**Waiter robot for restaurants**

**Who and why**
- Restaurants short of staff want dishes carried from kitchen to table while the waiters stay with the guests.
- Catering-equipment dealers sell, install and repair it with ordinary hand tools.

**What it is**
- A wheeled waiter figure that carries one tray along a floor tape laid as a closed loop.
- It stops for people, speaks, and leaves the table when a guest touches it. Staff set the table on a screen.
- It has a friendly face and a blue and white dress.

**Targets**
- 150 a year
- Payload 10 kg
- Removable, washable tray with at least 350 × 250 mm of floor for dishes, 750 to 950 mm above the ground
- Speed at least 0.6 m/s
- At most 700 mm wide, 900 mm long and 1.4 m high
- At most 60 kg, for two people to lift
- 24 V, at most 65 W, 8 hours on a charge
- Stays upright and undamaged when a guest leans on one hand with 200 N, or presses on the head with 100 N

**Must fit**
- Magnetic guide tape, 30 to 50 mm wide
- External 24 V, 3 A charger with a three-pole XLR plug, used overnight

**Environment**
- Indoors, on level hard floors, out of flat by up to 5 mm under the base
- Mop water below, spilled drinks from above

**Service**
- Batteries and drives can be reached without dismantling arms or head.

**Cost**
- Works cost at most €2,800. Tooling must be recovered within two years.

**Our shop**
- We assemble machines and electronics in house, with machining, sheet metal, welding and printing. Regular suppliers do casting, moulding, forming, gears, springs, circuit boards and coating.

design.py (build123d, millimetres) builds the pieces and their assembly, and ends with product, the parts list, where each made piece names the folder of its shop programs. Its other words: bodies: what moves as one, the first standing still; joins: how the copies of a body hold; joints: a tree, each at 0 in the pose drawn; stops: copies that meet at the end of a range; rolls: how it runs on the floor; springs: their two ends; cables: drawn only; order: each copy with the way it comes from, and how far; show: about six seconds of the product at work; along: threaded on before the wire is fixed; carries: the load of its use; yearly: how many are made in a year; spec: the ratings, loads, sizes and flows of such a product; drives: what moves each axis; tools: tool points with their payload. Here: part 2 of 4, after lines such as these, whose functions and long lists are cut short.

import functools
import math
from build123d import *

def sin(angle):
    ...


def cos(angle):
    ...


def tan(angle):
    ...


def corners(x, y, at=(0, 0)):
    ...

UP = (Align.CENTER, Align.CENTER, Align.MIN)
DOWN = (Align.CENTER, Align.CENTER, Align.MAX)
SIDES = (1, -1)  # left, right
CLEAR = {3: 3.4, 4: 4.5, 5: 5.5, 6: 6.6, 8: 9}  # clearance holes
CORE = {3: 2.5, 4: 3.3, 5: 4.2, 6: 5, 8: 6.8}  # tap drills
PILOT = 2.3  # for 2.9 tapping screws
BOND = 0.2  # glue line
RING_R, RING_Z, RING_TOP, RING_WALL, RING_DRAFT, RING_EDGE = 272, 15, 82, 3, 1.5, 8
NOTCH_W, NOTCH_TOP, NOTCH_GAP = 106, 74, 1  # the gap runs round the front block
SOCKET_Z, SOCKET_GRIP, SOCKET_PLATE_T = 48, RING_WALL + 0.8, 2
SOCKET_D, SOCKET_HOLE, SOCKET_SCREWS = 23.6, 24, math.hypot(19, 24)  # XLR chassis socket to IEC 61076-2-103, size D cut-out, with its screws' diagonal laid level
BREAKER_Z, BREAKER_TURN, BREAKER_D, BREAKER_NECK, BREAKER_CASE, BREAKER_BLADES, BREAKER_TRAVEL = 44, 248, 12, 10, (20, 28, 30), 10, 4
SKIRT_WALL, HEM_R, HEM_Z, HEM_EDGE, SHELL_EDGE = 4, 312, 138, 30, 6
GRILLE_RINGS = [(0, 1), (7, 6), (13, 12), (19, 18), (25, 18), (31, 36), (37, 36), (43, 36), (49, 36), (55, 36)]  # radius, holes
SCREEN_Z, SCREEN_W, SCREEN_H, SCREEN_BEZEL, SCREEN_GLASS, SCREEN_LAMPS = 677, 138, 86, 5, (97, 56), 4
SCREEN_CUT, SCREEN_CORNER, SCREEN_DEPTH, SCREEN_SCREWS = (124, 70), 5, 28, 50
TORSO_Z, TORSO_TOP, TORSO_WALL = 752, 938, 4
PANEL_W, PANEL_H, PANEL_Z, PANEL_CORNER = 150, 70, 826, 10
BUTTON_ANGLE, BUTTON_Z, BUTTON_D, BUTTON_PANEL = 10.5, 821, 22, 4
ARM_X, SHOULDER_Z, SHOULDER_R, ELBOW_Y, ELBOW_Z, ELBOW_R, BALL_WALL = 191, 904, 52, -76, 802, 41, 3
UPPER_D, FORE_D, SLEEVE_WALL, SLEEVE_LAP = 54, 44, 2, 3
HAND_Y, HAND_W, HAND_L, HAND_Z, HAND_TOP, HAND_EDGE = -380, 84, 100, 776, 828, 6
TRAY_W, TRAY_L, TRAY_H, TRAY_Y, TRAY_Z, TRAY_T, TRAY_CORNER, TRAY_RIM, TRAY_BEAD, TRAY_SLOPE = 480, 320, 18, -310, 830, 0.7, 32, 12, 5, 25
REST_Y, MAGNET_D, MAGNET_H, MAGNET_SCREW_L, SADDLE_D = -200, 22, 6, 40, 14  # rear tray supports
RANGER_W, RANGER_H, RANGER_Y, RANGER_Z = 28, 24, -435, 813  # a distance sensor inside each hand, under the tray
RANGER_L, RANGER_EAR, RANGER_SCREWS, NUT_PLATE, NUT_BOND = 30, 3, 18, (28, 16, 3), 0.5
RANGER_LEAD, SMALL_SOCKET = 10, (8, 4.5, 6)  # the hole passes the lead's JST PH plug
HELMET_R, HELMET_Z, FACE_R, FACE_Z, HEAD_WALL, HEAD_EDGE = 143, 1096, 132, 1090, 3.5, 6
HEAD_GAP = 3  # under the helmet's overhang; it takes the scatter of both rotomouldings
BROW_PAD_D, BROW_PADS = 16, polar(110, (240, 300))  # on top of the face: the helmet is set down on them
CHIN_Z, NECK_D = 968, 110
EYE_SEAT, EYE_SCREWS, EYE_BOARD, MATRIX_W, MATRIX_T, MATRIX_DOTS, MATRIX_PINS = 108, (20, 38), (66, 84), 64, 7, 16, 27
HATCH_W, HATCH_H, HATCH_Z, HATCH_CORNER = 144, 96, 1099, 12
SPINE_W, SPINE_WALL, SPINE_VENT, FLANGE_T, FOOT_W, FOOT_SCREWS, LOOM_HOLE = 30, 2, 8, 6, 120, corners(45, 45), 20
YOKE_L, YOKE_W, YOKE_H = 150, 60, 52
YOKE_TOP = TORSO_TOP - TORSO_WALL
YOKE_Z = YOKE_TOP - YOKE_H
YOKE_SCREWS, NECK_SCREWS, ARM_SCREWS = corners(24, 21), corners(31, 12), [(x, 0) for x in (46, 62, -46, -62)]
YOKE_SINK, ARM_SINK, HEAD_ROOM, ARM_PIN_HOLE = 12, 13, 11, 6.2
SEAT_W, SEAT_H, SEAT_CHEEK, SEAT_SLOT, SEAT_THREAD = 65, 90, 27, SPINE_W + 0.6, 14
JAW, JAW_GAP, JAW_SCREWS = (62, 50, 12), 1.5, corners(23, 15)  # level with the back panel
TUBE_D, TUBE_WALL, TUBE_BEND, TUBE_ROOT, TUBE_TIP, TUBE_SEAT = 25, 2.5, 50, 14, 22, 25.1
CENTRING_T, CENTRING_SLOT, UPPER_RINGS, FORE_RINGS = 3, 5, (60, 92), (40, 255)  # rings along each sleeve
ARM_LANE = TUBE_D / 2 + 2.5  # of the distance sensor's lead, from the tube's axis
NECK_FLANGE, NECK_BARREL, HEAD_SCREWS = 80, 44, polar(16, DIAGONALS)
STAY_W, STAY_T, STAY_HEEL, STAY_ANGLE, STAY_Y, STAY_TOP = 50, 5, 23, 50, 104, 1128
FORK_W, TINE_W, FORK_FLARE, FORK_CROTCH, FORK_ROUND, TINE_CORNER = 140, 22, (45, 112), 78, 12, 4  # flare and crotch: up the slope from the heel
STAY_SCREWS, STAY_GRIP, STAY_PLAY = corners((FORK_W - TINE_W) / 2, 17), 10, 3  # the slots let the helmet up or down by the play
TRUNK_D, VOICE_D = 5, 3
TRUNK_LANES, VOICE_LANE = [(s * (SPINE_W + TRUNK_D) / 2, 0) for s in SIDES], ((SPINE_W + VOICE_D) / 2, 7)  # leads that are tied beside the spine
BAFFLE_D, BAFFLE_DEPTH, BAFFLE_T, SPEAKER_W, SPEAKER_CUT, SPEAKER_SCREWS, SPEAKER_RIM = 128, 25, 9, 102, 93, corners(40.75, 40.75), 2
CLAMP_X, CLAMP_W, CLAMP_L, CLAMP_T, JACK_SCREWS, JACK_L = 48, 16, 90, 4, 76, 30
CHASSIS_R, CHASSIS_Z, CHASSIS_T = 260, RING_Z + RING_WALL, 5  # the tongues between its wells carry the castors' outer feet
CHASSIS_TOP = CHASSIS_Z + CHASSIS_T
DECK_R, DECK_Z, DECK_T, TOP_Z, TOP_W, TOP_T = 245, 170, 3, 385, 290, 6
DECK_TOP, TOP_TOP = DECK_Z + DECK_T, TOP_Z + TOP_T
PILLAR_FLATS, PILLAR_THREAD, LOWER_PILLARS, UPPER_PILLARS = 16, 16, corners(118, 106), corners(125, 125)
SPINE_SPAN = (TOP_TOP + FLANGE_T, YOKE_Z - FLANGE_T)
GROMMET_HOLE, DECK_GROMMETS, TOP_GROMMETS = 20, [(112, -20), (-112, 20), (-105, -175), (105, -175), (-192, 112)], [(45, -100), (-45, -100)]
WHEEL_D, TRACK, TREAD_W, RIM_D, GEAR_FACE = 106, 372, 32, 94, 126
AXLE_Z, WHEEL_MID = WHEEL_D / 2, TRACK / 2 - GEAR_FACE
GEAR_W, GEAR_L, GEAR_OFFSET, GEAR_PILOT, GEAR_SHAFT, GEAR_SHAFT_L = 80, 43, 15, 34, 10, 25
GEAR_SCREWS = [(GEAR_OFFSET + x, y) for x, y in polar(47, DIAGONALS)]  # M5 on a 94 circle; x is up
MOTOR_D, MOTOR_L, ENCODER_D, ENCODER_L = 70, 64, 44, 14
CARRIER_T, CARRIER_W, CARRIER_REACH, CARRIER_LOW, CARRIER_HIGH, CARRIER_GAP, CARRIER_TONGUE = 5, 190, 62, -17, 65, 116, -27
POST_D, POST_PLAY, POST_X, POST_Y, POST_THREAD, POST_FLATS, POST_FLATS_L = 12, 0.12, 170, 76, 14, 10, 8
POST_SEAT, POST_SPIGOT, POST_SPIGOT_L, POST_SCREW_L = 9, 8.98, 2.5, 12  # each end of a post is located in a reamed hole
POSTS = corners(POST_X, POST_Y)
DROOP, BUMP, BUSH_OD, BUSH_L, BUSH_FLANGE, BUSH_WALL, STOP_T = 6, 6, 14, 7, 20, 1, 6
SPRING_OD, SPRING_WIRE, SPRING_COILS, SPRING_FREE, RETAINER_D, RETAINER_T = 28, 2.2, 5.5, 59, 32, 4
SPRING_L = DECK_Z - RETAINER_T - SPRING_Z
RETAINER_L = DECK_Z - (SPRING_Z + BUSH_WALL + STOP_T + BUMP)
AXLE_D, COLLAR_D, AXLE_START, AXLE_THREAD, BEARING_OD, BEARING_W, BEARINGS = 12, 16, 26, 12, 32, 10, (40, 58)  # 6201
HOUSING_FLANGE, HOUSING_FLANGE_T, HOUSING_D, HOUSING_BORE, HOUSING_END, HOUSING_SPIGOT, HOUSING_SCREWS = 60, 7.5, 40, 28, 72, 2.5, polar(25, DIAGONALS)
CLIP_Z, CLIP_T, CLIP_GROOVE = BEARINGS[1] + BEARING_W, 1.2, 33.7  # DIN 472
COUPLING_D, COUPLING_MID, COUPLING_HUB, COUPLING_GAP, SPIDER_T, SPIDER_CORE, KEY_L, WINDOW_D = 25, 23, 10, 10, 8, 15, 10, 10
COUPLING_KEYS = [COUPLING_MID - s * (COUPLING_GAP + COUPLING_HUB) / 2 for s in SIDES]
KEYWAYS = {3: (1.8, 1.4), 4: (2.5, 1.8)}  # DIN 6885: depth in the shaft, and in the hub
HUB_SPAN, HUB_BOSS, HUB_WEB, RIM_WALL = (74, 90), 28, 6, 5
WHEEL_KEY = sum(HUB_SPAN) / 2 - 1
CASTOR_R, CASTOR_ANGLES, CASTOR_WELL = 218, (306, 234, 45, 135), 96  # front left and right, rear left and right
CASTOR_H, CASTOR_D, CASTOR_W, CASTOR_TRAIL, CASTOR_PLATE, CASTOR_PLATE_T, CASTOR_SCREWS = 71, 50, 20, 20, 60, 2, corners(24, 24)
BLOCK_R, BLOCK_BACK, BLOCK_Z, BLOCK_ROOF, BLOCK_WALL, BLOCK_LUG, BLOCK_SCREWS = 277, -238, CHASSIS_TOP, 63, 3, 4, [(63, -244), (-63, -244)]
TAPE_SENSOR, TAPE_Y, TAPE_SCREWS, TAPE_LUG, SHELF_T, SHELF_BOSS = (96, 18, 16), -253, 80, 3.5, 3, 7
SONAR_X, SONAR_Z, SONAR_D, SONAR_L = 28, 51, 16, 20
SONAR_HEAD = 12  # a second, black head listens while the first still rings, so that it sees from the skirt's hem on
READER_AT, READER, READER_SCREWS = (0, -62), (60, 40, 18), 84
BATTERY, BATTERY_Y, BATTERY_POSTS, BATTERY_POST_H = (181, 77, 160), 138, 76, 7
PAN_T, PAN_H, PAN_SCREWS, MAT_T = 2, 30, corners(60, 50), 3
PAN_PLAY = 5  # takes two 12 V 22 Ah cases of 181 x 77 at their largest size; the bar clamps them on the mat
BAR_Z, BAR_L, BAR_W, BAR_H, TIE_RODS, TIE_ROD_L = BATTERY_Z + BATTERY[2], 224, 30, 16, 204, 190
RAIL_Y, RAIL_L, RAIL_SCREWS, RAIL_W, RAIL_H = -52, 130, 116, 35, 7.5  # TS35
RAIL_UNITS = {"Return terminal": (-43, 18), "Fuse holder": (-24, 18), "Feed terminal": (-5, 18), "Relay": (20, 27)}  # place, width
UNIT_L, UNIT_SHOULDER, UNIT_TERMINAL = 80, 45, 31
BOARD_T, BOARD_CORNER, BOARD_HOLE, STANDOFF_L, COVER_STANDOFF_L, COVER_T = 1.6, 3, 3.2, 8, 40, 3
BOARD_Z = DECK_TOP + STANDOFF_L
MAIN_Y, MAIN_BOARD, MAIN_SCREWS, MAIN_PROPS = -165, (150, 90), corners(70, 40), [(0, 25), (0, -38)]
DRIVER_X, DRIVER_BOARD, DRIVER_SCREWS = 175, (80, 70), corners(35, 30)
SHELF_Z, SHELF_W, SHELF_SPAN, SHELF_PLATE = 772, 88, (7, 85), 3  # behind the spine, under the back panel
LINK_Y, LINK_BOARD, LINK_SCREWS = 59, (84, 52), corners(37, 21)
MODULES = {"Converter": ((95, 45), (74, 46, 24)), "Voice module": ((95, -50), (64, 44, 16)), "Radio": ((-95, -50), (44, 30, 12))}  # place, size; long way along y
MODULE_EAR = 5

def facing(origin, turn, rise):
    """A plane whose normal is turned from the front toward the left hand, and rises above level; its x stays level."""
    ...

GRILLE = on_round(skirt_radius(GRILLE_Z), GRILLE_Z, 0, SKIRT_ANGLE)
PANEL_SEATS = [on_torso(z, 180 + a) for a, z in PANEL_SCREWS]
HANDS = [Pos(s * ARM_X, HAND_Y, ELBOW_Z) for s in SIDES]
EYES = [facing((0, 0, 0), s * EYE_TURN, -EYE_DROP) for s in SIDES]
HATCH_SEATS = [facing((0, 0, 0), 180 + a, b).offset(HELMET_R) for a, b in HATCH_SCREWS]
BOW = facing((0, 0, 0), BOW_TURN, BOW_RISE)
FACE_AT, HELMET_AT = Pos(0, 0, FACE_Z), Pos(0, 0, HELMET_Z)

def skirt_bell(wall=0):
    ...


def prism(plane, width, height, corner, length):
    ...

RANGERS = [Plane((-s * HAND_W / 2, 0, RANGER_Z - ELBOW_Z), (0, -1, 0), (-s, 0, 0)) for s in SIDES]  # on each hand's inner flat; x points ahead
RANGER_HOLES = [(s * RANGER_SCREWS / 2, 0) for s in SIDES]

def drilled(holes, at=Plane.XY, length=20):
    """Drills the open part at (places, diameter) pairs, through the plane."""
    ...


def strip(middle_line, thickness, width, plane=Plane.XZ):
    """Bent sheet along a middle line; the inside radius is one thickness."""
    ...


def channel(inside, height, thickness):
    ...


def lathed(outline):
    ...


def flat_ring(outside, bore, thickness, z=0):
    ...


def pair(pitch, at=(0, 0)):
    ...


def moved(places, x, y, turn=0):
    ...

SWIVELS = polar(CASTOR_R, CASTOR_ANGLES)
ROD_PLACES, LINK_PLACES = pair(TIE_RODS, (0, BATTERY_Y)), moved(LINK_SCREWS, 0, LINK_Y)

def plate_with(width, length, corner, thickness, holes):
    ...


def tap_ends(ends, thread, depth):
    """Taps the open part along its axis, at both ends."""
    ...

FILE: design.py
def make_front_block():
    """Plastic, so that the tape sensor sees no steel."""
    width, shelf = NOTCH_W - 2 * NOTCH_GAP, BLOCK_Z + TAPE_SENSOR[2]
    with BuildPart() as room:
        with Locations((0, 0, BLOCK_Z - 1)):
            Cylinder(BLOCK_R - BLOCK_WALL, BLOCK_ROOF - BLOCK_WALL - BLOCK_Z + 1, align=UP)
        Box(width - 2 * BLOCK_WALL, 3 * BLOCK_R, 3 * BLOCK_ROOF, mode=Mode.INTERSECT)
        with Locations((0, 0, shelf)):
            Box(width, 3 * BLOCK_R, SHELF_T, align=UP, mode=Mode.SUBTRACT)
    with BuildPart() as block:
        lip, top = RING_R - RING_WALL + 0.5, NOTCH_TOP - NOTCH_GAP
        add(lathed([(200, BLOCK_Z), (BLOCK_R, BLOCK_Z), (BLOCK_R, top - 1), (BLOCK_R - 1, top), (lip, top), (lip, BLOCK_ROOF), (200, BLOCK_ROOF)]))
        with Locations((0, BLOCK_BACK, 0)):
            Box(width, 60, 3 * BLOCK_ROOF, align=(Align.CENTER, Align.MAX, Align.CENTER), mode=Mode.INTERSECT)
        with Locations(*[(x - math.copysign(2, x), y, CHASSIS_TOP) for x, y in BLOCK_SCREWS]):
            Box(20, 12, BLOCK_LUG, align=UP)
        add(room.part, mode=Mode.SUBTRACT)
        with Locations(*[(x, y, shelf) for x, y in pair(TAPE_SCREWS, (0, TAPE_Y))]):
            Cylinder(SHELF_BOSS / 2, SHELF_BOSS, align=UP)
        drilled([(BLOCK_SCREWS, CLEAR[4])], Plane.XY.offset(CHASSIS_TOP))
        drilled([(pair(TAPE_SCREWS, (0, TAPE_Y)), PILOT)], Plane.XY.offset(shelf))
        drilled([(pair(2 * SONAR_X, (0, SONAR_Z)), SONAR_D + BOND)], Plane.XZ.offset(BLOCK_R))
    return block.part


# ---------------------------------------------------------------- drive and suspension

AXIAL = Plane((0, 0, 0), (0, 0, 1), (1, 0, 0))  # in a drive module: z runs out along the axle, x is up
CARRIER_LINE = [(CARRIER_REACH, CARRIER_HIGH - CARRIER_T / 2), (CARRIER_T / 2, CARRIER_HIGH - CARRIER_T / 2), (CARRIER_T / 2, CARRIER_LOW + CARRIER_T / 2), (CARRIER_REACH, CARRIER_LOW + CARRIER_T / 2)]
CARRIER_RELIEF, BUSH_SEATS = CARRIER_LOW + 3 * CARRIER_T, [(POST_X - GEAR_FACE, s * POST_Y) for s in SIDES]


def make_motor_bracket():
    """x runs outward from the gearhead's face, on the axle. The web shields the motor from the wheel's spray."""
    with BuildPart() as bracket:
        add(strip(CARRIER_LINE, CARRIER_T, CARRIER_W))
        with Locations((0, 0, CARRIER_RELIEF)):
            Box(3 * CARRIER_REACH, CARRIER_GAP, CARRIER_REACH, align=DOWN, mode=Mode.SUBTRACT)
        with Locations((CARRIER_T / 2, 0, CARRIER_RELIEF)):
            Box(CARRIER_T, CARRIER_GAP - 2 * CARRIER_T, CARRIER_RELIEF - CARRIER_TONGUE, align=DOWN)
        drilled([([(0, 0)], GEAR_PILOT), (GEAR_SCREWS, CLEAR[5]), (HOUSING_SCREWS, 4)], AXIAL)
        drilled([(BUSH_SEATS, BUSH_OD)], length=3 * CARRIER_HIGH)
    return bracket.part


POST_L, POST_R = DECK_Z - CHASSIS_TOP, (POST_D - POST_PLAY) / 2
POST_END = [(POST_SPIGOT / 2 - 0.4, -POST_SPIGOT_L), (POST_SPIGOT / 2, 0.4 - POST_SPIGOT_L), (POST_SPIGOT / 2, 0), (POST_R - 0.3, 0), (POST_R, 0.3)]


def make_guide_post():
    """The spanner flats lie above the bushes' travel."""
    with BuildPart() as post:
        add(lathed([(0, -POST_SPIGOT_L), *POST_END, *[(r, POST_L - z) for r, z in POST_END[::-1]], (0, POST_L + POST_SPIGOT_L)]))
        with Locations(*[(x, y, POST_L) for x, y in pair(POST_FLATS + POST_D)]):
            Box(POST_D, POST_D, 2 * POST_FLATS_L, mode=Mode.SUBTRACT)
        tap_ends((-POST_SPIGOT_L, POST_L + POST_SPIGOT_L), 5, POST_THREAD)
    return post.part


RETAINER_OUTLINE = [((SPRING_OD - 2 * SPRING_WIRE) / 2 - 1.5, -RETAINER_L), ((SPRING_OD - 2 * SPRING_WIRE) / 2 - 0.5, 1 - RETAINER_L),
                    ((SPRING_OD - 2 * SPRING_WIRE) / 2 - 0.5, -RETAINER_T), (RETAINER_D / 2, -RETAINER_T), (RETAINER_D / 2, 0)]
RETAINER_BORE = POST_D + 0.2


def make_spring_retainer():
    return lathed([(RETAINER_BORE / 2, -RETAINER_L), *RETAINER_OUTLINE, (RETAINER_BORE / 2, 0)])


def make_spring():
    return flat_ring(SPRING_OD, SPRING_OD - 2 * SPRING_WIRE, SPRING_L)


def make_stop_washer():
    return flat_ring(BUSH_FLANGE, POST_D + 0.5, STOP_T)


HOUSING_NOSE = [(GEAR_PILOT / 2 - 0.42, CARRIER_T - HOUSING_SPIGOT), (GEAR_PILOT / 2 - 0.02, CARRIER_T - HOUSING_SPIGOT + 0.4), (GEAR_PILOT / 2 - 0.02, CARRIER_T), (HOUSING_FLANGE / 2, CARRIER_T)]
HOUSING_BARREL = [(HOUSING_D / 2 - 0.5, HOUSING_END), (HOUSING_D / 2, HOUSING_END - 0.5), (HOUSING_D / 2, CARRIER_T + HOUSING_FLANGE_T), (HOUSING_FLANGE / 2, CARRIER_T + HOUSING_FLANGE_T)]
HOUSING_SEAT = [(BEARING_OD / 2 + 0.5, HOUSING_END), (BEARING_OD / 2, HOUSING_END - 0.5), (BEARING_OD / 2, BEARINGS[0]), (HOUSING_BORE / 2, BEARINGS[0]), (HOUSING_BORE / 2, CARRIER_T - HOUSING_SPIGOT)]


def make_bearing_housing():
    with BuildPart() as housing:
        add(lathed(HOUSING_NOSE + HOUSING_BARREL[::-1] + HOUSING_SEAT))
        with Locations((0, 0, CLIP_Z)):
            Cylinder(CLIP_GROOVE / 2, CLIP_T + 0.1, align=UP, mode=Mode.SUBTRACT)
        drilled([(HOUSING_SCREWS, CLEAR[4])], length=30)
        drilled([([(COUPLING_MID, 0)], WINDOW_D)], Plane.ZX.offset(HOUSING_D / 2))  # to see the coupling's jaws engage
    return housing.part


def keyseat(shaft_d, key, z):
    """The room of a round-ended key on the +y side of a shaft along z."""
    with BuildPart() as seat:
        with BuildSketch(Plane.ZX.offset(shaft_d / 2 - KEYWAYS[key][0])):
            with Locations((z, 0)):
                SlotOverall(KEY_L, key)
        extrude(amount=key)
    return seat.part


def keyway(bore, key, length):
    with BuildPart() as slot:
        Box(key + 0.04, bore / 2 + KEYWAYS[key][1], length, align=(Align.CENTER, Align.MIN, Align.CENTER))
    return slot.part


AXLE_END, COLLAR_SPAN = HUB_SPAN[1] - 0.5, (BEARINGS[0] + BEARING_W, BEARINGS[1])
SEAT_R, STUB_R, JOURNAL_R = AXLE_D / 2 + 0.005, GEAR_SHAFT / 2 - 0.01, AXLE_D / 2 - 0.015
AXLE_INNER = [(STUB_R - 0.5, AXLE_START), (STUB_R, AXLE_START + 0.5), (STUB_R, BEARINGS[0]), (SEAT_R - 0.3, BEARINGS[0]), (SEAT_R, BEARINGS[0] + 0.3), (SEAT_R, COLLAR_SPAN[0]), (COLLAR_D / 2, COLLAR_SPAN[0])]
AXLE_OUTER = [(JOURNAL_R - 0.5, AXLE_END), (JOURNAL_R, AXLE_END - 0.5), (JOURNAL_R, CLIP_Z), (SEAT_R, CLIP_Z - 0.5), (SEAT_R, COLLAR_SPAN[1]), (COLLAR_D / 2, COLLAR_SPAN[1])]


def make_axle():
    with BuildPart() as axle:
        add(lathed([(0, AXLE_START), *AXLE_INNER, *AXLE_OUTER[::-1], (0, AXLE_END)]))
        add(keyseat(GEAR_SHAFT, 3, COUPLING_KEYS[1]), mode=Mode.SUBTRACT)
        add(keyseat(AXLE_D, 4, WHEEL_KEY), mode=Mode.SUBTRACT)
        with Locations((0, 0, AXLE_END)):
            Cylinder(2.5, 2 * AXLE_THREAD, mode=Mode.SUBTRACT)
            Cylinder(CORE[5] / 2, 2 * (AXLE_THREAD + 3), mode=Mode.SUBTRACT)
    return axle.part


def make_wheel_spacer():
    return flat_ring(COLLAR_D, AXLE_D + 0.1, HUB_SPAN[0] - CLIP_Z)


RIM_SPAN = (WHEEL_MID - TREAD_W / 2, WHEEL_MID + TREAD_W / 2)
HUB_DISH = [(RIM_D / 2 - RIM_WALL, RIM_SPAN[0]), (RIM_D / 2 - RIM_WALL, HUB_SPAN[0] - 4), (RIM_D / 2 - RIM_WALL - 4, HUB_SPAN[0]), (AXLE_D / 2, HUB_SPAN[0])]
HUB_BACK = [(HUB_BOSS / 2 - 0.5, HUB_SPAN[1]), (HUB_BOSS / 2, HUB_SPAN[1] - 0.5), (HUB_BOSS / 2, HUB_SPAN[0] + HUB_WEB), (RIM_D / 2 - 2, HUB_SPAN[0] + HUB_WEB), (RIM_D / 2, HUB_SPAN[0] + HUB_WEB - 2)]
HUB_RIM = [(RIM_D / 2 - 0.5, RIM_SPAN[0]), (RIM_D / 2, RIM_SPAN[0] + 0.5)]


def make_wheel_hub():
    """A cup, so that the tread runs between the bearings."""
    with BuildPart() as hub:
        add(lathed(HUB_DISH + [(AXLE_D / 2, HUB_SPAN[1])] + HUB_BACK + HUB_RIM[::-1]))
        add(keyway(AXLE_D, 4, 3 * HUB_SPAN[1]), mode=Mode.SUBTRACT)
    return hub.part


def make_tread():
    with BuildPart() as tread:
        add(flat_ring(WHEEL_D, RIM_D + 0.1, TREAD_W, RIM_SPAN[0]))
        fillet(tread.edges().filter_by(GeomType.CIRCLE).filter_by(lambda e: e.radius > RIM_D / 2 + 1), 3)
    return tread.part


# ---------------------------------------------------------------- supply and boards

PAN = (BATTERY[0] + PAN_PLAY, 2 * BATTERY[1] + PAN_PLAY)  # inside
PAN_LINES, BAR_LINE = [channel(inside, PAN_H, PAN_T) for inside in PAN], channel(BAR_W - 2 * PAN_T, BAR_H, PAN_T)


def make_battery_tray():
    with BuildPart() as pan:
        add(strip(PAN_LINES[0], PAN_T, PAN[1] - 2 * PAN_T))
        add(strip(PAN_LINES[1], PAN_T, PAN[0] - 2 * PAN_T, Plane.YZ))
        drilled([(PAN_SCREWS, CLEAR[4])])
    return pan.part


def make_battery_mat():
    return plate_with(PAN[0] - 5, PAN[1] - 5, 4, MAT_T, [(PAN_SCREWS, 10)])


def make_battery_bar():
    with BuildPart() as bar:
        add(strip(BAR_LINE, PAN_T, BAR_L, Plane.YZ))
        drilled([(pair(TIE_RODS), CLEAR[6])])
    return bar.part


def make_main_board():
    return plate_with(*MAIN_BOARD, BOARD_CORNER, BOARD_T, [(MAIN_SCREWS + MAIN_PROPS, BOARD_HOLE)])


def make_driver_board():
    return plate_with(*DRIVER_BOARD, BOARD_CORNER, BOARD_T, [(DRIVER_SCREWS, BOARD_HOLE)])


def make_link_board():
    return plate_with(*LINK_BOARD, BOARD_CORNER, BOARD_T, [(LINK_SCREWS, BOARD_HOLE)])


def make_eye_board():
    return plate_with(*EYE_BOARD, BOARD_CORNER, BOARD_T, [(corners(*EYE_SCREWS), BOARD_HOLE)])


def make_drip_cover():
    return plate_with(MAIN_BOARD[0] + 4, MAIN_BOARD[1] + 4, 6, COVER_T, [(MAIN_SCREWS, CLEAR[3])])


# ---------------------------------------------------------------- spine, arms and head

def make_spine():
    with BuildPart() as tube:
        with BuildSketch():
            RectangleRounded(SPINE_W, SPINE_W, 2 * SPINE_WALL)
            RectangleRounded(SPINE_W - 2 * SPINE_WALL, SPINE_W - 2 * SPINE_WALL, SPINE_WALL, mode=Mode.SUBTRACT)
        extrude(amount=SPINE_SPAN[1] - SPINE_SPAN[0])
    return tube.part


def make_spine_foot():
    return plate_with(FOOT_W, FOOT_W, 10, FLANGE_T, [(FOOT_SCREWS, CLEAR[8]), ([(0, 0)], SPINE_VENT)])


def make_spine_cap():
    return plate_with(SPINE_W, SPINE_W, 2 * SPINE_WALL, FLANGE_T, [])


def make_link_shelf():
    """Its notch is welded to the spine's back; it passes the openings of skirt and torso."""
    with BuildPart() as shelf:
        with BuildSketch():
            with Locations((0, sum(SHELF_SPAN) / 2)):
                RectangleRounded(SHELF_W, SHELF_SPAN[1] - SHELF_SPAN[0], 6)
            RectangleRounded(SPINE_W + 0.4, SPINE_W, SPINE_WALL, mode=Mode.SUBTRACT)
        extrude(amount=SHELF_PLATE)
        drilled([(LINK_PLACES, 3)])
    return shelf.part


SEAT_FACE = facing((0, SPINE_W / 2 - JAW_GAP, PANEL_Z - YOKE_Z), 180, 0)


def make_spine_seat():
    """Hangs under the yoke and slides onto the spine, which the jaw then presses into its slot. The top lies at z = 0."""
    with BuildPart() as seat:
        Box(SEAT_W, YOKE_W, SEAT_H, align=DOWN)
        with Locations((0, -SPINE_W / 2, 0)):
            Box(SEAT_SLOT, YOKE_W, SEAT_H, align=(Align.CENTER, Align.MIN, Align.MAX), mode=Mode.SUBTRACT)
        with Locations((0, SEAT_FACE.origin.Y, -SEAT_CHEEK)):
            Box(SEAT_W, YOKE_W, SEAT_H, align=(Align.CENTER, Align.MIN, Align.MAX), mode=Mode.SUBTRACT)
        for places, face in ((YOKE_SCREWS, Plane.XY), (JAW_SCREWS, SEAT_FACE)):
            drilled([(places, 6)], face, 2 * SEAT_THREAD)
            drilled([(places, CORE[6])], face, 2 * (SEAT_THREAD + 3))
    return seat.part


def make_spine_jaw():
    with BuildPart() as jaw:
        Box(*JAW, align=UP)
        drilled([(JAW_SCREWS, CLEAR[6])], length=3 * JAW[2])
    return jaw.part


YOKE_BORE_Z, YOKE_STOP, NECK_THREAD, YOKE_EXIT = SHOULDER_Z - YOKE_TOP, TUBE_ROOT, 12, 18
YOKE_BACK = facing((0, YOKE_W / 2, YOKE_BORE_Z), 180, 0)


def make_yoke():
    """The top lies at z = 0. Each arm tube stops on a shoulder; two screws from below clock it, and their heads draw it against its bore."""
    with BuildPart() as yoke:
        Box(YOKE_L, YOKE_W, YOKE_H, align=DOWN)
        with Locations(*[Plane((s * YOKE_L / 2, 0, YOKE_BORE_Z), z_dir=(s, 0, 0)) for s in SIDES]):
            Cylinder(TUBE_SEAT / 2, YOKE_L / 2 - YOKE_STOP, align=DOWN, mode=Mode.SUBTRACT)
            Cone(TUBE_SEAT / 2, TUBE_SEAT / 2 + 1, 1, align=DOWN, mode=Mode.SUBTRACT)
        drilled([([(0, 0)], LOOM_HOLE), (YOKE_SCREWS, CLEAR[6]), (ARM_SCREWS, 6)], length=3 * YOKE_H)
        drilled([([(0, 0)], YOKE_EXIT)], YOKE_BACK, YOKE_W)  # the head's leads and their plugs leave here
        drilled([(YOKE_SCREWS, HEAD_ROOM)], length=2 * YOKE_SINK)
        drilled([(ARM_SCREWS, HEAD_ROOM)], Plane.XY.offset(-YOKE_H), 2 * ARM_SINK)
        drilled([(NECK_SCREWS, 5)], length=2 * NECK_THREAD)
        drilled([(NECK_SCREWS, CORE[5])], length=2 * (NECK_THREAD + 3))
    return yoke.part


ARM_LINE = [Vector(TUBE_ROOT - ARM_X, 0, 0), Vector(0, 0, 0), Vector(0, ELBOW_Y, ELBOW_Z - SHOULDER_Z), Vector(0, HAND_Y - TUBE_TIP, ELBOW_Z - SHOULDER_Z)]
ARM_PINS = [(x - ARM_X, 0) for x, _ in ARM_SCREWS if x > 0]
SUPPORTS = (HAND_Y, REST_Y)


def make_left_arm_tube():
    """The origin is the middle of the shoulder ball."""
    with BuildPart() as tube:
        with BuildLine() as path:
            FilletPolyline(*ARM_LINE, radius=TUBE_BEND)
        with BuildSketch(Plane(ARM_LINE[0], z_dir=(1, 0, 0))):
            Circle(TUBE_D / 2)
            Circle(TUBE_D / 2 - TUBE_WALL, mode=Mode.SUBTRACT)
        sweep(path=path.wire())
        drilled([(ARM_PINS, ARM_PIN_HOLE)], length=2 * TUBE_D)
        drilled([([(0, y) for y in SUPPORTS], 5)], Plane.XY.offset(ARM_LINE[3].Z), 2 * TUBE_D)
    return tube.part


def make_right_arm_tube():
    return mirror(make_left_arm_tube(), Plane.YZ)


def centring_ring(sleeve_d):
    """Notched toward -x, where the distance sensor's lead runs along the arm tube."""
    with BuildPart() as ring:
        with BuildSketch():
            Circle(sleeve_d / 2 - SLEEVE_WALL - BOND)
            Circle(TUBE_D / 2 + BOND, mode=Mode.SUBTRACT)
            SlotCenterPoint((-TUBE_D / 2, 0), (CENTRING_SLOT / 2 - ARM_LANE - 2, 0), CENTRING_SLOT, mode=Mode.SUBTRACT)
        extrude(amount=CENTRING_T)
    return ring.part


def make_upper_ring():
    return centring_ring(UPPER_D)


def make_forearm_ring():
    return centring_ring(FORE_D)


def make_nut_plate():
    """Bonded inside the hand, behind the distance sensor."""
    return plate_with(*NUT_PLATE[:2], 2, NUT_PLATE[2], [(RANGER_HOLES, 3), ([(0, 0)], RANGER_LEAD)])


def make_saddle():
    """Carries the tray's load straight into the arm tube, whose axis is y."""
    with BuildPart() as saddle:
        Cylinder(SADDLE_D / 2, TRAY_Z - MAGNET_H - ELBOW_Z, align=UP)
        Cylinder(TUBE_D / 2, 2 * SADDLE_D, rotation=(90, 0, 0), mode=Mode.SUBTRACT)
        Cylinder(CLEAR[5] / 2, 3 * TUBE_D, mode=Mode.SUBTRACT)
    return saddle.part


NECK_L, HEAD_THREAD = CHIN_Z - TORSO_TOP, 12
NECK_OUTLINE = [(NECK_BARREL / 2 - 0.5, NECK_L), (NECK_BARREL / 2, NECK_L - 0.5), (NECK_BARREL / 2, FLANGE_T), (NECK_FLANGE / 2, FLANGE_T), (NECK_FLANGE / 2, 0)]


def make_neck_tube():
    with BuildPart() as neck:
        add(lathed([(LOOM_HOLE / 2, NECK_L), *NECK_OUTLINE, (LOOM_HOLE / 2, 0)]))
        drilled([(NECK_SCREWS, CLEAR[5])])
        drilled([(HEAD_SCREWS, 4)], Plane.XY.offset(NECK_L), 2 * HEAD_THREAD)
        drilled([(HEAD_SCREWS, CORE[4])], Plane.XY.offset(NECK_L), 2 * (HEAD_THREAD + 3))
    return neck.part


STAY_Z, STAY_BACK = CHIN_Z + HEAD_WALL, STAY_Y - STAY_T / 2
STAY_LINE = [(-NECK_BARREL / 2, STAY_T / 2), (STAY_HEEL, STAY_T / 2), (STAY_BACK, STAY_T / 2 + (STAY_BACK - STAY_HEEL) * tan(STAY_ANGLE)), (STAY_BACK, STAY_TOP - STAY_Z)]
STAY_SLOPE = Plane((0, *STAY_LINE[1]), (0, cos(STAY_ANGLE), sin(STAY_ANGLE)), (0, -sin(STAY_ANGLE), cos(STAY_ANGLE)))
TINES = facing((0, STAY_Y, HATCH_Z - STAY_Z), 180, 0)


def fork_outline():
    """x runs up the stay's slope from its heel; stem and tines run on past their ends."""
    far, inside = 2 * FORK_W, FORK_W / 2 - TINE_W
    half = [(-far, STAY_W / 2), (FORK_FLARE[0], STAY_W / 2), (FORK_FLARE[1] - FORK_ROUND, FORK_W / 2), (far, FORK_W / 2), (far, inside), (FORK_FLARE[1], inside)]
    with BuildSketch() as fork:
        Polygon(*[(x, -y) for x, y in half], (FORK_CROTCH, 0), *half[::-1], align=None)
        fillet(fork.vertices().filter_by(lambda v: abs(v.X) < far), FORK_ROUND)
    return fork.sketch


def make_helmet_stay():
    """A fork, so that it holds the helmet at both sides of the hatch and leaves this free."""
    with BuildPart() as stay:
        add(strip(STAY_LINE, STAY_T, FORK_W + 2, Plane.YZ))
        with BuildSketch(STAY_SLOPE):
            add(fork_outline())
        extrude(amount=FORK_W, both=True, mode=Mode.INTERSECT)
        fillet(stay.edges().filter_by(Axis.Y).group_by(Axis.Z)[-1], TINE_CORNER)
        drilled([([(0, 0)], LOOM_HOLE), (HEAD_SCREWS, CLEAR[4])], length=2 * STAY_T)
        drilled([(STAY_SCREWS, 4)], TINES)
    return stay.part


def make_speaker_baffle():
    """Bonded inside the skirt; z is the grille's axis."""
    with BuildPart() as baffle:
        add(flat_ring(BAFFLE_D, SPEAKER_CUT, BAFFLE_DEPTH, -BAFFLE_DEPTH))
        with Locations((0, 0, BAFFLE_T - BAFFLE_DEPTH)):
            Cylinder(GRILLE_RINGS[-1][0] + 2, BAFFLE_DEPTH, align=UP, mode=Mode.SUBTRACT)
        add(GRILLE.to_local_coords(skirt_bell(SKIRT_WALL + BOND)), mode=Mode.INTERSECT)
        drilled([(SPEAKER_SCREWS, 3.1)], Plane.XY.offset(-BAFFLE_DEPTH), 2 * (BAFFLE_T - 1))
    return baffle.part


CLAMP_HOLES, JACK_HOLES = [moved(pair(pitch), 0, 0, 90) for pitch in (SCREEN_SCREWS, JACK_SCREWS)]
SCREEN_PLACES, JACK_PLACES = [corners(CLAMP_X, pitch / 2) for pitch in (SCREEN_SCREWS, JACK_SCREWS)]


def make_screen_clamp():
    """One is screwed to each side of the screen's back; the four jack screws bear inside the pad, above and below the cut-out, and draw the bezel onto it."""
    return plate_with(CLAMP_W, CLAMP_L, 4, CLAMP_T, [(CLAMP_HOLES, CLEAR[4]), (JACK_HOLES, 4)])


# ---------------------------------------------------------------- standard parts

CAP_HEADS = {4: (7, 4, 3), 5: (8.5, 5, 4), 6: (10, 6, 5), 8: (13, 8, 6)}  # diameter, height, key
BUTTON_HEADS = {3: (5.7, 1.65, 2), 4: (7.6, 2.2, 2.5), 6: (10.5, 3.3, 4), 8: (14, 4.4, 5)}
FLANGE_HEADS = {4: (9.4, 0.8, 7.6, 2.2, 2.5), 5: (11.8, 1, 9.5, 2.75, 3)}  # flange and its thickness, dome, height, key
SUNK_HEADS = {3: (6.72, 1.86, 2), 5: (11.2, 3.1, 3)}
HEX_HEADS = {4: (7, 2.8)}
PAN_HEADS = {2.9: (5.5, 2.4), 3.9: (7.4, 3.1)}
LOCK_NUTS = {4: (7, 3.2, 5), 6: (10, 5.2, 7), 8: (13, 6.8, 9.2)}  # across flats, hexagon, overall
PLAIN_NUTS = {6: (10, 5.2)}  # across flats, height


def socket_screw(head, d, length, top, key, depth):
    with BuildPart() as screw:
        add(lathed([(0, -length), (0.38 * d, -length), (d / 2, 0.12 * d - length), *head, (0, top)]))
        with BuildSketch(Plane.XY.offset(top)):
            RegularPolygon(key / 2, 6, major_radius=False)
        extrude(amount=-depth, mode=Mode.SUBTRACT)
    return screw.part


def make_cap_screw(d, length):
    wide, high, key = CAP_HEADS[d]
    return socket_screw([(d / 2, 0), (wide / 2, 0), (wide / 2, 0.9 * high), (0.45 * wide, high)], d, length, high, key, 0.55 * high)


def make_button_screw(d, length):
    wide, high, key = BUTTON_HEADS[d]
    return socket_screw([(d / 2, 0), (wide / 2, 0), (wide / 2, 0.15 * high), (0.42 * wide, 0.6 * high), (0.62 * key, high)], d, length, high, key, 0.6 * high)


def make_flange_screw(d, length):
    flange, rim, wide, high, key = FLANGE_HEADS[d]
    return socket_screw([(d / 2, 0), (flange / 2, 0), (flange / 2, rim), (0.45 * wide, rim), (0.62 * key, high)], d, length, high, key, 0.6 * high)


def make_sunk_screw(d, length):
    wide, high, key = SUNK_HEADS[d]
    return socket_screw([(d / 2, -high), (wide / 2, 0)], d, length, 0, key, 0.7 * high)


def make_set_screw(d, length):
    return socket_screw([(d / 2, 0)], d, length, 0, d / 2, d / 2)

def make_tapping_screw(d, length):
    wide, high = PAN_HEADS[d]
    with BuildPart() as screw:
        add(lathed([(0, -length), (0.1 * d, -length), (d / 2, 0.8 * d - length), (d / 2, 0), (wide / 2, 0), (wide / 2, 0.58 * high), (0.33 * wide, high), (0, high)]))
        with Locations((0, 0, high), Location((0, 0, high), (0, 0, 90))):
            Box(d, 0.25 * d, high, mode=Mode.SUBTRACT)
    return screw.part


def hexagon(flats, height, bore):
    with BuildPart() as bar:
        with BuildSketch():
            RegularPolygon(flats / 2, 6, major_radius=False)
            if bore:
                Circle(bore / 2, mode=Mode.SUBTRACT)
        extrude(amount=height)
    return bar.part


def make_hex_screw(d, length):
    flats, high = HEX_HEADS[d]
    with BuildPart() as screw:
        add(hexagon(flats, high, 0))
        add(lathed([(0, -length), (0.38 * d, -length), (d / 2, 0.12 * d - length), (d / 2, 0), (0, 0)]))
    return screw.part


def make_lock_nut(d):
    flats, high, overall = LOCK_NUTS[d]
    with BuildPart() as nut:
        add(hexagon(flats, high, d))
        add(flat_ring(0.9 * flats, d, overall - high, high))
    return nut.part


def make_standoff(length):
    with BuildPart() as standoff:
        add(hexagon(5.5, length, 0))
        Cylinder(1.5, 6, align=DOWN)
        with Locations((0, 0, length)):
            Cylinder(1.5, 6, align=DOWN, mode=Mode.SUBTRACT)
    return standoff.part


def make_tie_rod():
    return lathed([(0, -TIE_ROD_L), (3, -TIE_ROD_L), (3, 0), (0, 0)])


def make_key(size):
    with BuildPart() as key:
        with BuildSketch():
            SlotOverall(KEY_L, size)
        extrude(amount=size)
        chamfer(key.faces().filter_by(Axis.Z).edges(), 0.2)
    return key.part


def make_bush():
    bore, seat, end = POST_D / 2, BUSH_OD / 2, BUSH_WALL - BUSH_L
    return lathed([(bore, end), (seat - 0.2, end), (seat, end + 0.6), (seat, 0), (BUSH_FLANGE / 2, 0), (BUSH_FLANGE / 2, BUSH_WALL), (bore + 0.5, BUSH_WALL), (bore, BUSH_WALL - 0.5)])


def make_circlip():
    with BuildPart() as clip:
        with BuildSketch():
            Circle(CLIP_GROOVE / 2)
            with Locations((0, -0.6)):
                Circle(CLIP_GROOVE / 2 - 2.6, mode=Mode.SUBTRACT)
            with Locations(*pair(11.6, (0, -13.4))):
                Circle(2.4)
            Circle(CLIP_GROOVE / 2, mode=Mode.INTERSECT)
            with Locations(*pair(11.6, (0, -13.4))):
                Circle(1.25, mode=Mode.SUBTRACT)
            Rectangle(6.6, CLIP_GROOVE, align=(Align.CENTER, Align.MAX), mode=Mode.SUBTRACT)
        extrude(amount=CLIP_T)
    return clip.part


def make_grommet(panel):
    hole, flange = GROMMET_HOLE / 2, GROMMET_HOLE / 2 + 2.5
    return lathed([(7.5, -panel - 3), (hole - 1, -panel - 3), (hole + 0.8, -panel), (hole, -panel), (hole, 0), (flange, 0), (flange, 2), (7.5, 2)])


# ---------------------------------------------------------------- bought units

def make_gearhead():
    with BuildPart() as gearhead:
        with BuildSketch():
            with Locations((GEAR_OFFSET, 0)):
                RectangleRounded(GEAR_W, GEAR_W, 7)
        extrude(amount=-GEAR_L)
        Cylinder(GEAR_PILOT / 2 - 0.03, 2, align=UP)
        drilled([(GEAR_SCREWS, 5), ([(0, 0)], GEAR_SHAFT + 0.1)], length=24)
    return gearhead.part


def make_motor():
    back = -GEAR_L - MOTOR_L
    with BuildPart() as motor:
        with BuildSketch(Plane.XY.offset(-GEAR_L)):
            with Locations((GEAR_OFFSET, 0)):
                RectangleRounded(GEAR_W, GEAR_W, 7)
        extrude(amount=-8)
        with Locations((GEAR_OFFSET, 0, back)):
            Cylinder(MOTOR_D / 2, MOTOR_L, align=UP)
            Cylinder(ENCODER_D / 2, ENCODER_L, align=DOWN)  # encoder under its cap
        fillet(motor.edges().filter_by(GeomType.CIRCLE).filter_by(lambda e: abs(e.radius - MOTOR_D / 2) < 0.1).sort_by(Axis.Z)[0], 3)
        with Locations(Plane((GEAR_OFFSET + MOTOR_D / 2, 0, back + 14), z_dir=(1, 0, 0)), Plane((GEAR_OFFSET + ENCODER_D / 2, 0, back - ENCODER_L / 2), z_dir=(1, 0, 0))):
            Cylinder(5, 8)  # outlets of the two leads
    return motor.part


def make_motor_shaft():
    with BuildPart() as shaft:
        add(lathed([(0, -12), (STUB_R, -12), (STUB_R, GEAR_SHAFT_L - 0.5), (STUB_R - 0.5, GEAR_SHAFT_L), (0, GEAR_SHAFT_L)]))
        add(keyseat(GEAR_SHAFT, 3, COUPLING_KEYS[0]), mode=Mode.SUBTRACT)
    return shaft.part


def sectors(inner, z, height, first, count):
    """Jaws or lobes of the coupling, each 30 degrees wide; the first is centred on that angle."""
    with BuildPart() as teeth:
        for angle in range(first, first + 360, 360 // count):
            with BuildSketch(Plane((0, 0, z), (cos(angle - 15), sin(angle - 15), 0), (sin(angle - 15), -cos(angle - 15), 0))):
                with Locations((inner, 0)):
                    Rectangle(COUPLING_D / 2 - inner, height, align=Align.MIN)
            revolve(axis=Axis.Z, revolution_arc=30)
    return teeth.part


def make_coupling():
    """One hub; z = 0 is the middle of the spider."""
    with BuildPart() as hub:
        add(flat_ring(COUPLING_D, GEAR_SHAFT, COUPLING_HUB, -COUPLING_GAP / 2 - COUPLING_HUB))
        add(sectors(SPIDER_CORE / 2 + 0.2, -COUPLING_GAP / 2, (COUPLING_GAP + SPIDER_T) / 2, 0, 3))
        chamfer(hub.edges().group_by(Axis.Z)[-1].filter_by(GeomType.LINE), 1)
        add(keyway(GEAR_SHAFT, 3, 4 * COUPLING_MID), mode=Mode.SUBTRACT)
        drilled([([(COUPLING_KEYS[0] - COUPLING_MID, 0)], 4)], Plane.ZX.offset(COUPLING_D / 2), 14)
    return hub.part


def make_spider():
    with BuildPart() as spider:
        add(flat_ring(SPIDER_CORE, GEAR_SHAFT + 0.5, SPIDER_T, -SPIDER_T / 2))
        add(sectors(SPIDER_CORE / 2 - 1, -SPIDER_T / 2, SPIDER_T, 30, 6))
    return spider.part


def make_castor_plate():
    with BuildPart() as plate:
        with BuildSketch():
            RectangleRounded(CASTOR_PLATE, CASTOR_PLATE, 5)
        extrude(amount=-CASTOR_PLATE_T)
        drilled([(CASTOR_SCREWS, 6.2)])
        add(lathed([(0, -14), (3.6, -14), (5.8, -12.2), (4, -12.2), (4, -5.6), (18.4, -5.6), (14.4, -CASTOR_PLATE_T), (0, -CASTOR_PLATE_T)]))  # upper race and king pin
    return plate.part


CASTOR_AXLE, CASTOR_HUB = Vector(-CASTOR_TRAIL, 0, CASTOR_D / 2 - CASTOR_H), CASTOR_W + 5


def make_castor_fork():
    with BuildPart() as fork:
        with BuildSketch(Plane.YZ):
            with Locations((0, -10 - CASTOR_H)):
                RectangleRounded(CASTOR_HUB + 4, 2 * CASTOR_H, 5)
                RectangleRounded(CASTOR_HUB, 2 * CASTOR_H - 4, 3, mode=Mode.SUBTRACT)
        extrude(amount=CASTOR_D, both=True)
        with BuildSketch(Plane.XZ):
            with Locations((CASTOR_AXLE.X, CASTOR_AXLE.Z)):
                Circle(7.8)
            with Locations((0, -14)):
                Rectangle(40, 8)
            make_hull()
        extrude(amount=CASTOR_D, both=True, mode=Mode.INTERSECT)
        with Locations((0, 0, -10)):
            Cone(20, 18.4, 4, align=UP)  # lower race
            Cylinder(4.1, 24, mode=Mode.SUBTRACT)
        with Locations(Location(CASTOR_AXLE, (90, 0, 0))):
            Cylinder(3, CASTOR_HUB + 13)
            with Locations((0, 0, CASTOR_HUB / 2 + 2), (0, 0, -CASTOR_HUB / 2 - 6)):
                add(hexagon(10, 4, 0))
    return fork.part


def make_castor_wheel():
    with BuildPart() as wheel:
        with Locations(Location(CASTOR_AXLE, (90, 0, 0))):
            Cylinder(CASTOR_D / 2, CASTOR_W)
        fillet(wheel.edges().filter_by(GeomType.CIRCLE), 4)
        with Locations(Location(CASTOR_AXLE, (90, 0, 0))):
            with Locations((0, 0, CASTOR_W / 2), (0, 0, -CASTOR_W / 2)):
                Cylinder(CASTOR_D / 2 - 10, 14, mode=Mode.SUBTRACT)
            Cylinder(7.4, CASTOR_HUB - 0.4)
            Cylinder(3.1, 2 * CASTOR_HUB, mode=Mode.SUBTRACT)
    return wheel.part


def make_battery():
    with BuildPart() as battery:
        with BuildSketch():
            RectangleRounded(*BATTERY[:2], 5)
        extrude(amount=BATTERY[2])
        with Locations(*[(x, y, BATTERY[2]) for x, y in pair(2 * BATTERY_POSTS)]):
            Box(14, 14, BATTERY_POST_H, align=UP)  # M5 terminals under their boots
    return battery.part


def make_rail():
    with BuildPart() as rail:
        with BuildSketch(Plane.YZ):
            half = [(RAIL_W / 2, RAIL_H), (12.5, RAIL_H), (12.5, 1)], [(13.5, 0), (13.5, RAIL_H - 1), (RAIL_W / 2, RAIL_H - 1)]
            Polygon(*half[0], *[(-y, z) for y, z in half[0][::-1] + half[1][::-1]], *half[1], align=None)
        extrude(amount=RAIL_L / 2, both=True)
        drilled([(pair(RAIL_SCREWS), CLEAR[4])])
    return rail.part


def make_rail_unit(name):
    """Its foot clips round the rail's lips; the terminals lie in its two shoulders."""
    width = RAIL_UNITS[name][1]
    with BuildPart() as unit:
        with BuildSketch(Plane.YZ):
            with Locations((0, 3)):
                Rectangle(UNIT_L, UNIT_SHOULDER - 3, align=(Align.CENTER, Align.MIN))
                if not name.endswith("terminal"):
                    RectangleRounded(45, 65, 2, align=(Align.CENTER, Align.MIN))
            with Locations((0, RAIL_H)):
                Rectangle(RAIL_W + 0.1, 1.05, align=(Align.CENTER, Align.MAX), mode=Mode.SUBTRACT)
                Rectangle(RAIL_W - 1.4, RAIL_H, align=(Align.CENTER, Align.MAX), mode=Mode.SUBTRACT)
        extrude(amount=width / 2, both=True)
        drilled([(corners(width / 4, UNIT_TERMINAL), 5)], Plane.XY.offset(UNIT_SHOULDER), 6)
    return unit.part


def eared_box(size, screws, hole, ear_t, z=0):
    with BuildPart() as box:
        with BuildSketch(Plane.XY.offset(z)):
            RectangleRounded(*size[:2], 3)
        extrude(amount=size[2])
        with BuildSketch():
            SlotCenterToCenter(screws, 3 * hole)
        extrude(amount=ear_t)
        drilled([(pair(screws), hole)])
    return box.part


def make_module(name):
    size = MODULES[name][1]
    return eared_box(size, size[0] + 2 * MODULE_EAR, CLEAR[3], 2)


def make_card_reader():
    return eared_box(READER, READER_SCREWS, CLEAR[4], 3, -CHASSIS_T - 1)


def make_tape_sensor():
    with BuildPart() as sensor:
        Box(*TAPE_SENSOR, align=UP)
        drilled([(pair(TAPE_SCREWS), CLEAR[3])], length=3 * TAPE_SENSOR[2])
        drilled([(pair(TAPE_SCREWS), 6.5)], length=2 * (TAPE_SENSOR[2] - TAPE_LUG))
    return sensor.part


def make_sonar_head():
    r = SONAR_D / 2
    return lathed([(0, -SONAR_HEAD), (r, -SONAR_HEAD), (r, 0), (r - 1.5, 0), (r - 2, -0.5), (0, -0.5)])


def make_sonar():
    """The sender, on the case that carries both heads."""
    with BuildPart() as sonar:
        with BuildSketch(Plane.XY.offset(-SONAR_L)):
            SlotCenterPoint((-SONAR_X, 0), (0, 0), SONAR_D)
        extrude(amount=SONAR_L - SONAR_HEAD)
        add(make_sonar_head())
    return sonar.part


def make_ranger():
    """x points ahead, and z away from the hand that its ear is screwed to."""
    nose = HAND_Y - RANGER_Y
    with BuildPart() as ranger:
        with Locations((nose, 0, RANGER_EAR)):
            Box(RANGER_L, RANGER_H, RANGER_W, align=(Align.MAX, Align.CENTER, Align.MIN))
        fillet(ranger.edges().filter_by(Axis.X), 1.5)
        with BuildSketch():
            SlotCenterPoint((nose / 4, 0), (-RANGER_SCREWS / 2, 0), RANGER_H / 2)
        extrude(amount=RANGER_EAR)
        Box(*SMALL_SOCKET, align=DOWN)
        drilled([(RANGER_HOLES, CLEAR[3])])
        with Locations(*[Plane((nose, 0, RANGER_EAR + z), z_dir=(1, 0, 0)) for z in (RANGER_W / 4, 3 * RANGER_W / 4)]):
            Cylinder(4.5, 1.6, mode=Mode.SUBTRACT)  # lenses
    return ranger.part


def make_cable_tie():
    """Round the spine and the leads beside it."""
    with BuildSketch() as loop:
        RectangleRounded(SPINE_W, SPINE_W, 2 * SPINE_WALL)
        with Locations(*TRUNK_LANES):
            Circle(TRUNK_D / 2)
        with Locations(VOICE_LANE):
            Circle(VOICE_D / 2)
        make_hull()
    with BuildPart() as tie:
        with BuildSketch():
            offset(loop.sketch, 1.2)
            with Locations((0, -SPINE_W / 2 - 2.5)):
                Rectangle(8, 5)
            add(loop.sketch, mode=Mode.SUBTRACT)
        extrude(amount=4.8)
    return tie.part


BREAKER_SEAT = -RING_WALL - 0.2
BREAKER_BACK, BREAKER_MOUTH = BREAKER_SEAT - BREAKER_CASE[2], BREAKER_SEAT + BREAKER_NECK


def make_breaker():
    """Its threaded neck passes the ring's wall, whose outside is z = 0."""
    with BuildPart() as breaker:
        add(prism(Plane.XY.offset(BREAKER_BACK), *BREAKER_CASE[:2], 2, BREAKER_CASE[2]))
        with Locations((0, 0, BREAKER_SEAT)):
            Cylinder(BREAKER_D / 2, BREAKER_NECK, align=UP)
            Cylinder(BREAKER_D / 2 - 1.9, BREAKER_NECK, align=UP, mode=Mode.SUBTRACT)
        with Locations(*[(x, y, BREAKER_BACK) for x, y in pair(BREAKER_BLADES)]):
            Box(0.8, 6.3, 10, align=DOWN)  # blade terminals
    return breaker.part


def make_breaker_button():
    r, top = BREAKER_D / 2 - 2, BREAKER_MOUTH + BREAKER_TRAVEL + 1
    return lathed([(0, BREAKER_SEAT + BREAKER_TRAVEL), (r, BREAKER_SEAT + BREAKER_TRAVEL), (r, top - 0.5), (r - 0.5, top), (0, top)])


def socket_flange(thickness):
    with BuildPart() as flange:
        with BuildSketch():
            Circle(15)
            with Locations(*pair(SOCKET_SCREWS)):
                Circle(5)
            make_hull()
        extrude(amount=thickness)
    return flange.part


def make_socket_plate():
    with BuildPart() as plate:
        add(socket_flange(SOCKET_PLATE_T))
        drilled([([(0, 0)], SOCKET_HOLE), (pair(SOCKET_SCREWS), 3)])
    return plate.part


def make_socket():
    """Three-pole female XLR with a rubber dust flap."""
    with BuildPart() as socket:
        add(socket_flange(3))
        Cylinder(SOCKET_D / 2, 22, align=DOWN)
        Cylinder(11.5, 7, align=UP)
        chamfer(socket.edges().group_by(Axis.Z)[-1], 1)
        drilled([(pair(SOCKET_SCREWS), CLEAR[3])])
    return socket.part


def make_screen():
    with BuildPart() as screen:
        add(prism(Plane.XY, SCREEN_W, SCREEN_H, 4, SCREEN_BEZEL))
        chamfer(screen.edges().group_by(Axis.Z)[-1], 1.5)
        add(prism(Plane.XY, SCREEN_CUT[0] - 1, SCREEN_CUT[1] - 1, SCREEN_CORNER, -SCREEN_DEPTH))
        with Locations((0, 2, SCREEN_BEZEL)):
            Box(*SCREEN_GLASS, 2, align=DOWN, mode=Mode.SUBTRACT)
        drilled([([(SCREEN_GLASS[0] / 2 + 10, 6 * k - 12) for k in range(SCREEN_LAMPS)], 2)], Plane.XY.offset(SCREEN_BEZEL), 1)  # status lamps
        drilled([(SCREEN_PLACES, 4)], Plane.XY.offset(-SCREEN_DEPTH), 16)
    return screen.part


def make_screen_glass():
    with BuildPart() as glass:
        with Locations((0, 2, SCREEN_BEZEL - 2)):
            Box(*SCREEN_GLASS, 1, align=UP)
    return glass.part


def make_speaker():
    mouth = SPEAKER_CUT / 2 - 1
    with BuildPart() as frame:
        with BuildSketch():
            Circle(SPEAKER_W / 2)
            with Locations(*SPEAKER_SCREWS):
                Circle(4.5)
            make_hull()
            Circle(mouth - 1, mode=Mode.SUBTRACT)
        extrude(amount=SPEAKER_RIM)
        add(lathed([(0, -37), (30, -37), (30, -21), (33, -21), (mouth + 1, 0), (mouth - 1, 0), (32, -20), (0, -20)]))  # basket and magnet
        drilled([(SPEAKER_SCREWS, CLEAR[4])])
    return frame.part


def make_speaker_cone():
    mouth = SPEAKER_CUT / 2 - 2
    line = [(0, -12), (8, -13.5), (14, -17), (36, 0), (40, 1.2), (mouth, 0.5)]
    return lathed(line + [(r, z + 0.5) for r, z in line[::-1]])


BUTTON_HEAD, BUTTON_TRAVEL, BUTTON_DEPTH, BUTTON_RING = 2.2, 3, 30, 12
STOP_HEAD_D, STOP_HEAD_H, STOP_HEAD_Z, STOP_COLLAR_D = 40, 14, 8, 48


def make_button_body():
    barrel, floor = BUTTON_D / 2, BUTTON_HEAD - 2.6 - BUTTON_TRAVEL
    return lathed([(0, -BUTTON_DEPTH), (barrel - 1, -BUTTON_DEPTH), (barrel - 1, -16), (barrel, -16), (barrel, 0), (12.5, 0), (12.5, BUTTON_HEAD - 0.8), (11.7, BUTTON_HEAD), (8.6, BUTTON_HEAD), (8.6, floor), (0, floor)])


def make_button_cap():
    """A groove parts its outer ring from its middle."""
    top = BUTTON_HEAD + 0.3
    groove = [(BUTTON_RING / 2 + 0.5, top), (BUTTON_RING / 2, top - 0.6), (BUTTON_RING / 2 - 0.5, top)]
    return lathed([(0, BUTTON_HEAD - 2.5), (8.5, BUTTON_HEAD - 2.5), (8.5, BUTTON_HEAD), (8.2, top), *groove, (0, top)])


def make_stop_body():
    """Its yellow collar stands clear of the panel's curve."""
    with BuildPart() as body:
        add(make_button_body())
        add(flat_ring(STOP_COLLAR_D, BUTTON_D, 1, BUTTON_HEAD - 1))
    return body.part


def make_stop_cap():
    """A mushroom on a stem that slides in the body."""
    with BuildPart() as cap:
        with Locations((0, 0, STOP_HEAD_Z)):
            Cylinder(STOP_HEAD_D / 2, STOP_HEAD_H, align=UP)
        fillet(cap.edges().group_by(Axis.Z)[-1], 6)
        with Locations((0, 0, BUTTON_HEAD - 2.5)):
            Cylinder(8.5, STOP_HEAD_Z + 4, align=UP)
    return cap.part


def make_magnet():
    return lathed([(CLEAR[5] / 2, 0), (MAGNET_D / 2, 0), (MAGNET_D / 2, MAGNET_H), (5.6, MAGNET_H), (5.6, MAGNET_H - 0.2), (CLEAR[5] / 2, MAGNET_H - 3.05)])


def make_matrix():
    with BuildPart() as matrix:
        Box(MATRIX_W, MATRIX_W, MATRIX_T, align=UP)
    return matrix.part


def make_matrix_dots():
    pitch = MATRIX_W / MATRIX_DOTS
    with BuildPart() as dots:
        with BuildSketch(Plane.XY.offset(MATRIX_T)):
            Rectangle(MATRIX_W, MATRIX_W)
        extrude(amount=0.3)
        with BuildSketch(Plane.XY.offset(MATRIX_T + 0.3)):
            with GridLocations(pitch, pitch, MATRIX_DOTS, MATRIX_DOTS):
                Circle(0.36 * pitch)
        extrude(amount=0.5)
    return dots.part


def make_brow_pad():
    with BuildPart() as pad:
        Cylinder(BROW_PAD_D / 2, HEAD_GAP, align=UP)
        fillet(pad.edges().group_by(Axis.Z)[-1], 1)
    return pad.part


TOUCH_SOCKET = HELMET_R - HEAD_WALL - 0.5 - SMALL_SOCKET[2]


def make_touch_foil():
    with BuildPart() as foil:
        Sphere(HELMET_R - HEAD_WALL - 0.1, rotation=(90, 0, 0))
        Sphere(HELMET_R - HEAD_WALL - 0.9, rotation=(90, 0, 0), mode=Mode.SUBTRACT)
        Cylinder(35, HELMET_R, align=UP, mode=Mode.INTERSECT)
        with Locations((0, 0, TOUCH_SOCKET)):
            Box(*SMALL_SOCKET, align=UP)  # reached through the hatch
    return foil.part


# ---------------------------------------------------------------- places

FLIP = Rot(180, 0, 0)
DRIVES = [Rot(0, 0, a) * Pos(GEAR_FACE, 0, AXLE_Z) for a in (0, 180)]
AXLES = [d * AXIAL.location for d in DRIVES]
BRIDGES = [Pos(x, y, CHASSIS_TOP) * Rot(0, 0, a - 90) for (x, y), a in zip(SWIVELS, CASTOR_ANGLES)]
CASTORS = [Pos(x, y, CASTOR_H) * Rot(0, 0, -90) for x, y in SWIVELS]  # trailing
COUPLINGS = [a * Pos(0, 0, COUPLING_MID) for a in AXLES]
SUPPORT_PLACES = [(s * ARM_X, y) for s in SIDES for y in SUPPORTS]
MAIN_AT, DRIVERS = Pos(0, MAIN_Y, BOARD_Z), [Rot(0, 0, a) * Pos(DRIVER_X, 0, BOARD_Z) for a in (0, 180)]
EYE_AXES = [FACE_AT * eye.location for eye in EYES]
EYE_BOARDS = [e * Pos(0, 0, EYE_SEAT) * Rot(0, 180, 0) for e in EYE_AXES]
BOW_AT, SPEAKER_AT = HELMET_AT * BOW.location, GRILLE.offset(-BAFFLE_DEPTH - SPEAKER_RIM).location
RANGERS_AT = [hand * flat.location for hand, flat in zip(HANDS, RANGERS)]
SONAR_AT = Plane((SONAR_X, -math.sqrt(BLOCK_R ** 2 - SONAR_X ** 2), SONAR_Z), (1, 0, 0), (0, -1, 0)).location
COVER_SEATS = [seat.location for seat in PANEL_SEATS] + [HELMET_AT * seat.location for seat in HATCH_SEATS]
COVER_WALLS = [TORSO_WALL] * len(PANEL_SEATS) + [HEAD_WALL] * len(HATCH_SEATS)
JAW_AT = Pos(0, 0, YOKE_Z) * SEAT_FACE.offset(JAW_GAP).location
COVER_Z, LINK_Z = BOARD_Z + BOARD_T + COVER_STANDOFF_L, SHELF_Z + SHELF_PLATE + STANDOFF_L
LINK_AT = Pos(0, LINK_Y, LINK_Z)


def above(places, z, on=Pos()):
    return [on * Pos(x, y, z) for x, y in places]


def below(places, z, on=Pos()):
    return [p * FLIP for p in above(places, z, on)]


def keyed(axle, z, shaft_d, key):
    return axle * Plane.ZX.offset(shaft_d / 2 - KEYWAYS[key][0]).location * Pos(z, 0, 0)


# Every machine screw that has no lock nut goes in with medium thread locker, but for those of the two covers and the shell
# Liquid locker cracks ABS and acrylic: screws that pass through or into them have a dry nylon patch instead
SCREWS = {  # name: standard, diameter, length, places
    "Pillar screw": ("ISO7380", 8, 16, below(LOWER_PILLARS, CHASSIS_Z) + below(UPPER_PILLARS, DECK_Z) + above(LOWER_PILLARS, DECK_TOP) + above(UPPER_PILLARS, TOP_TOP)),
    "Post screw": ("ISO7380-2", 5, POST_SCREW_L, below(POSTS, CHASSIS_Z) + above(POSTS, DECK_TOP)),
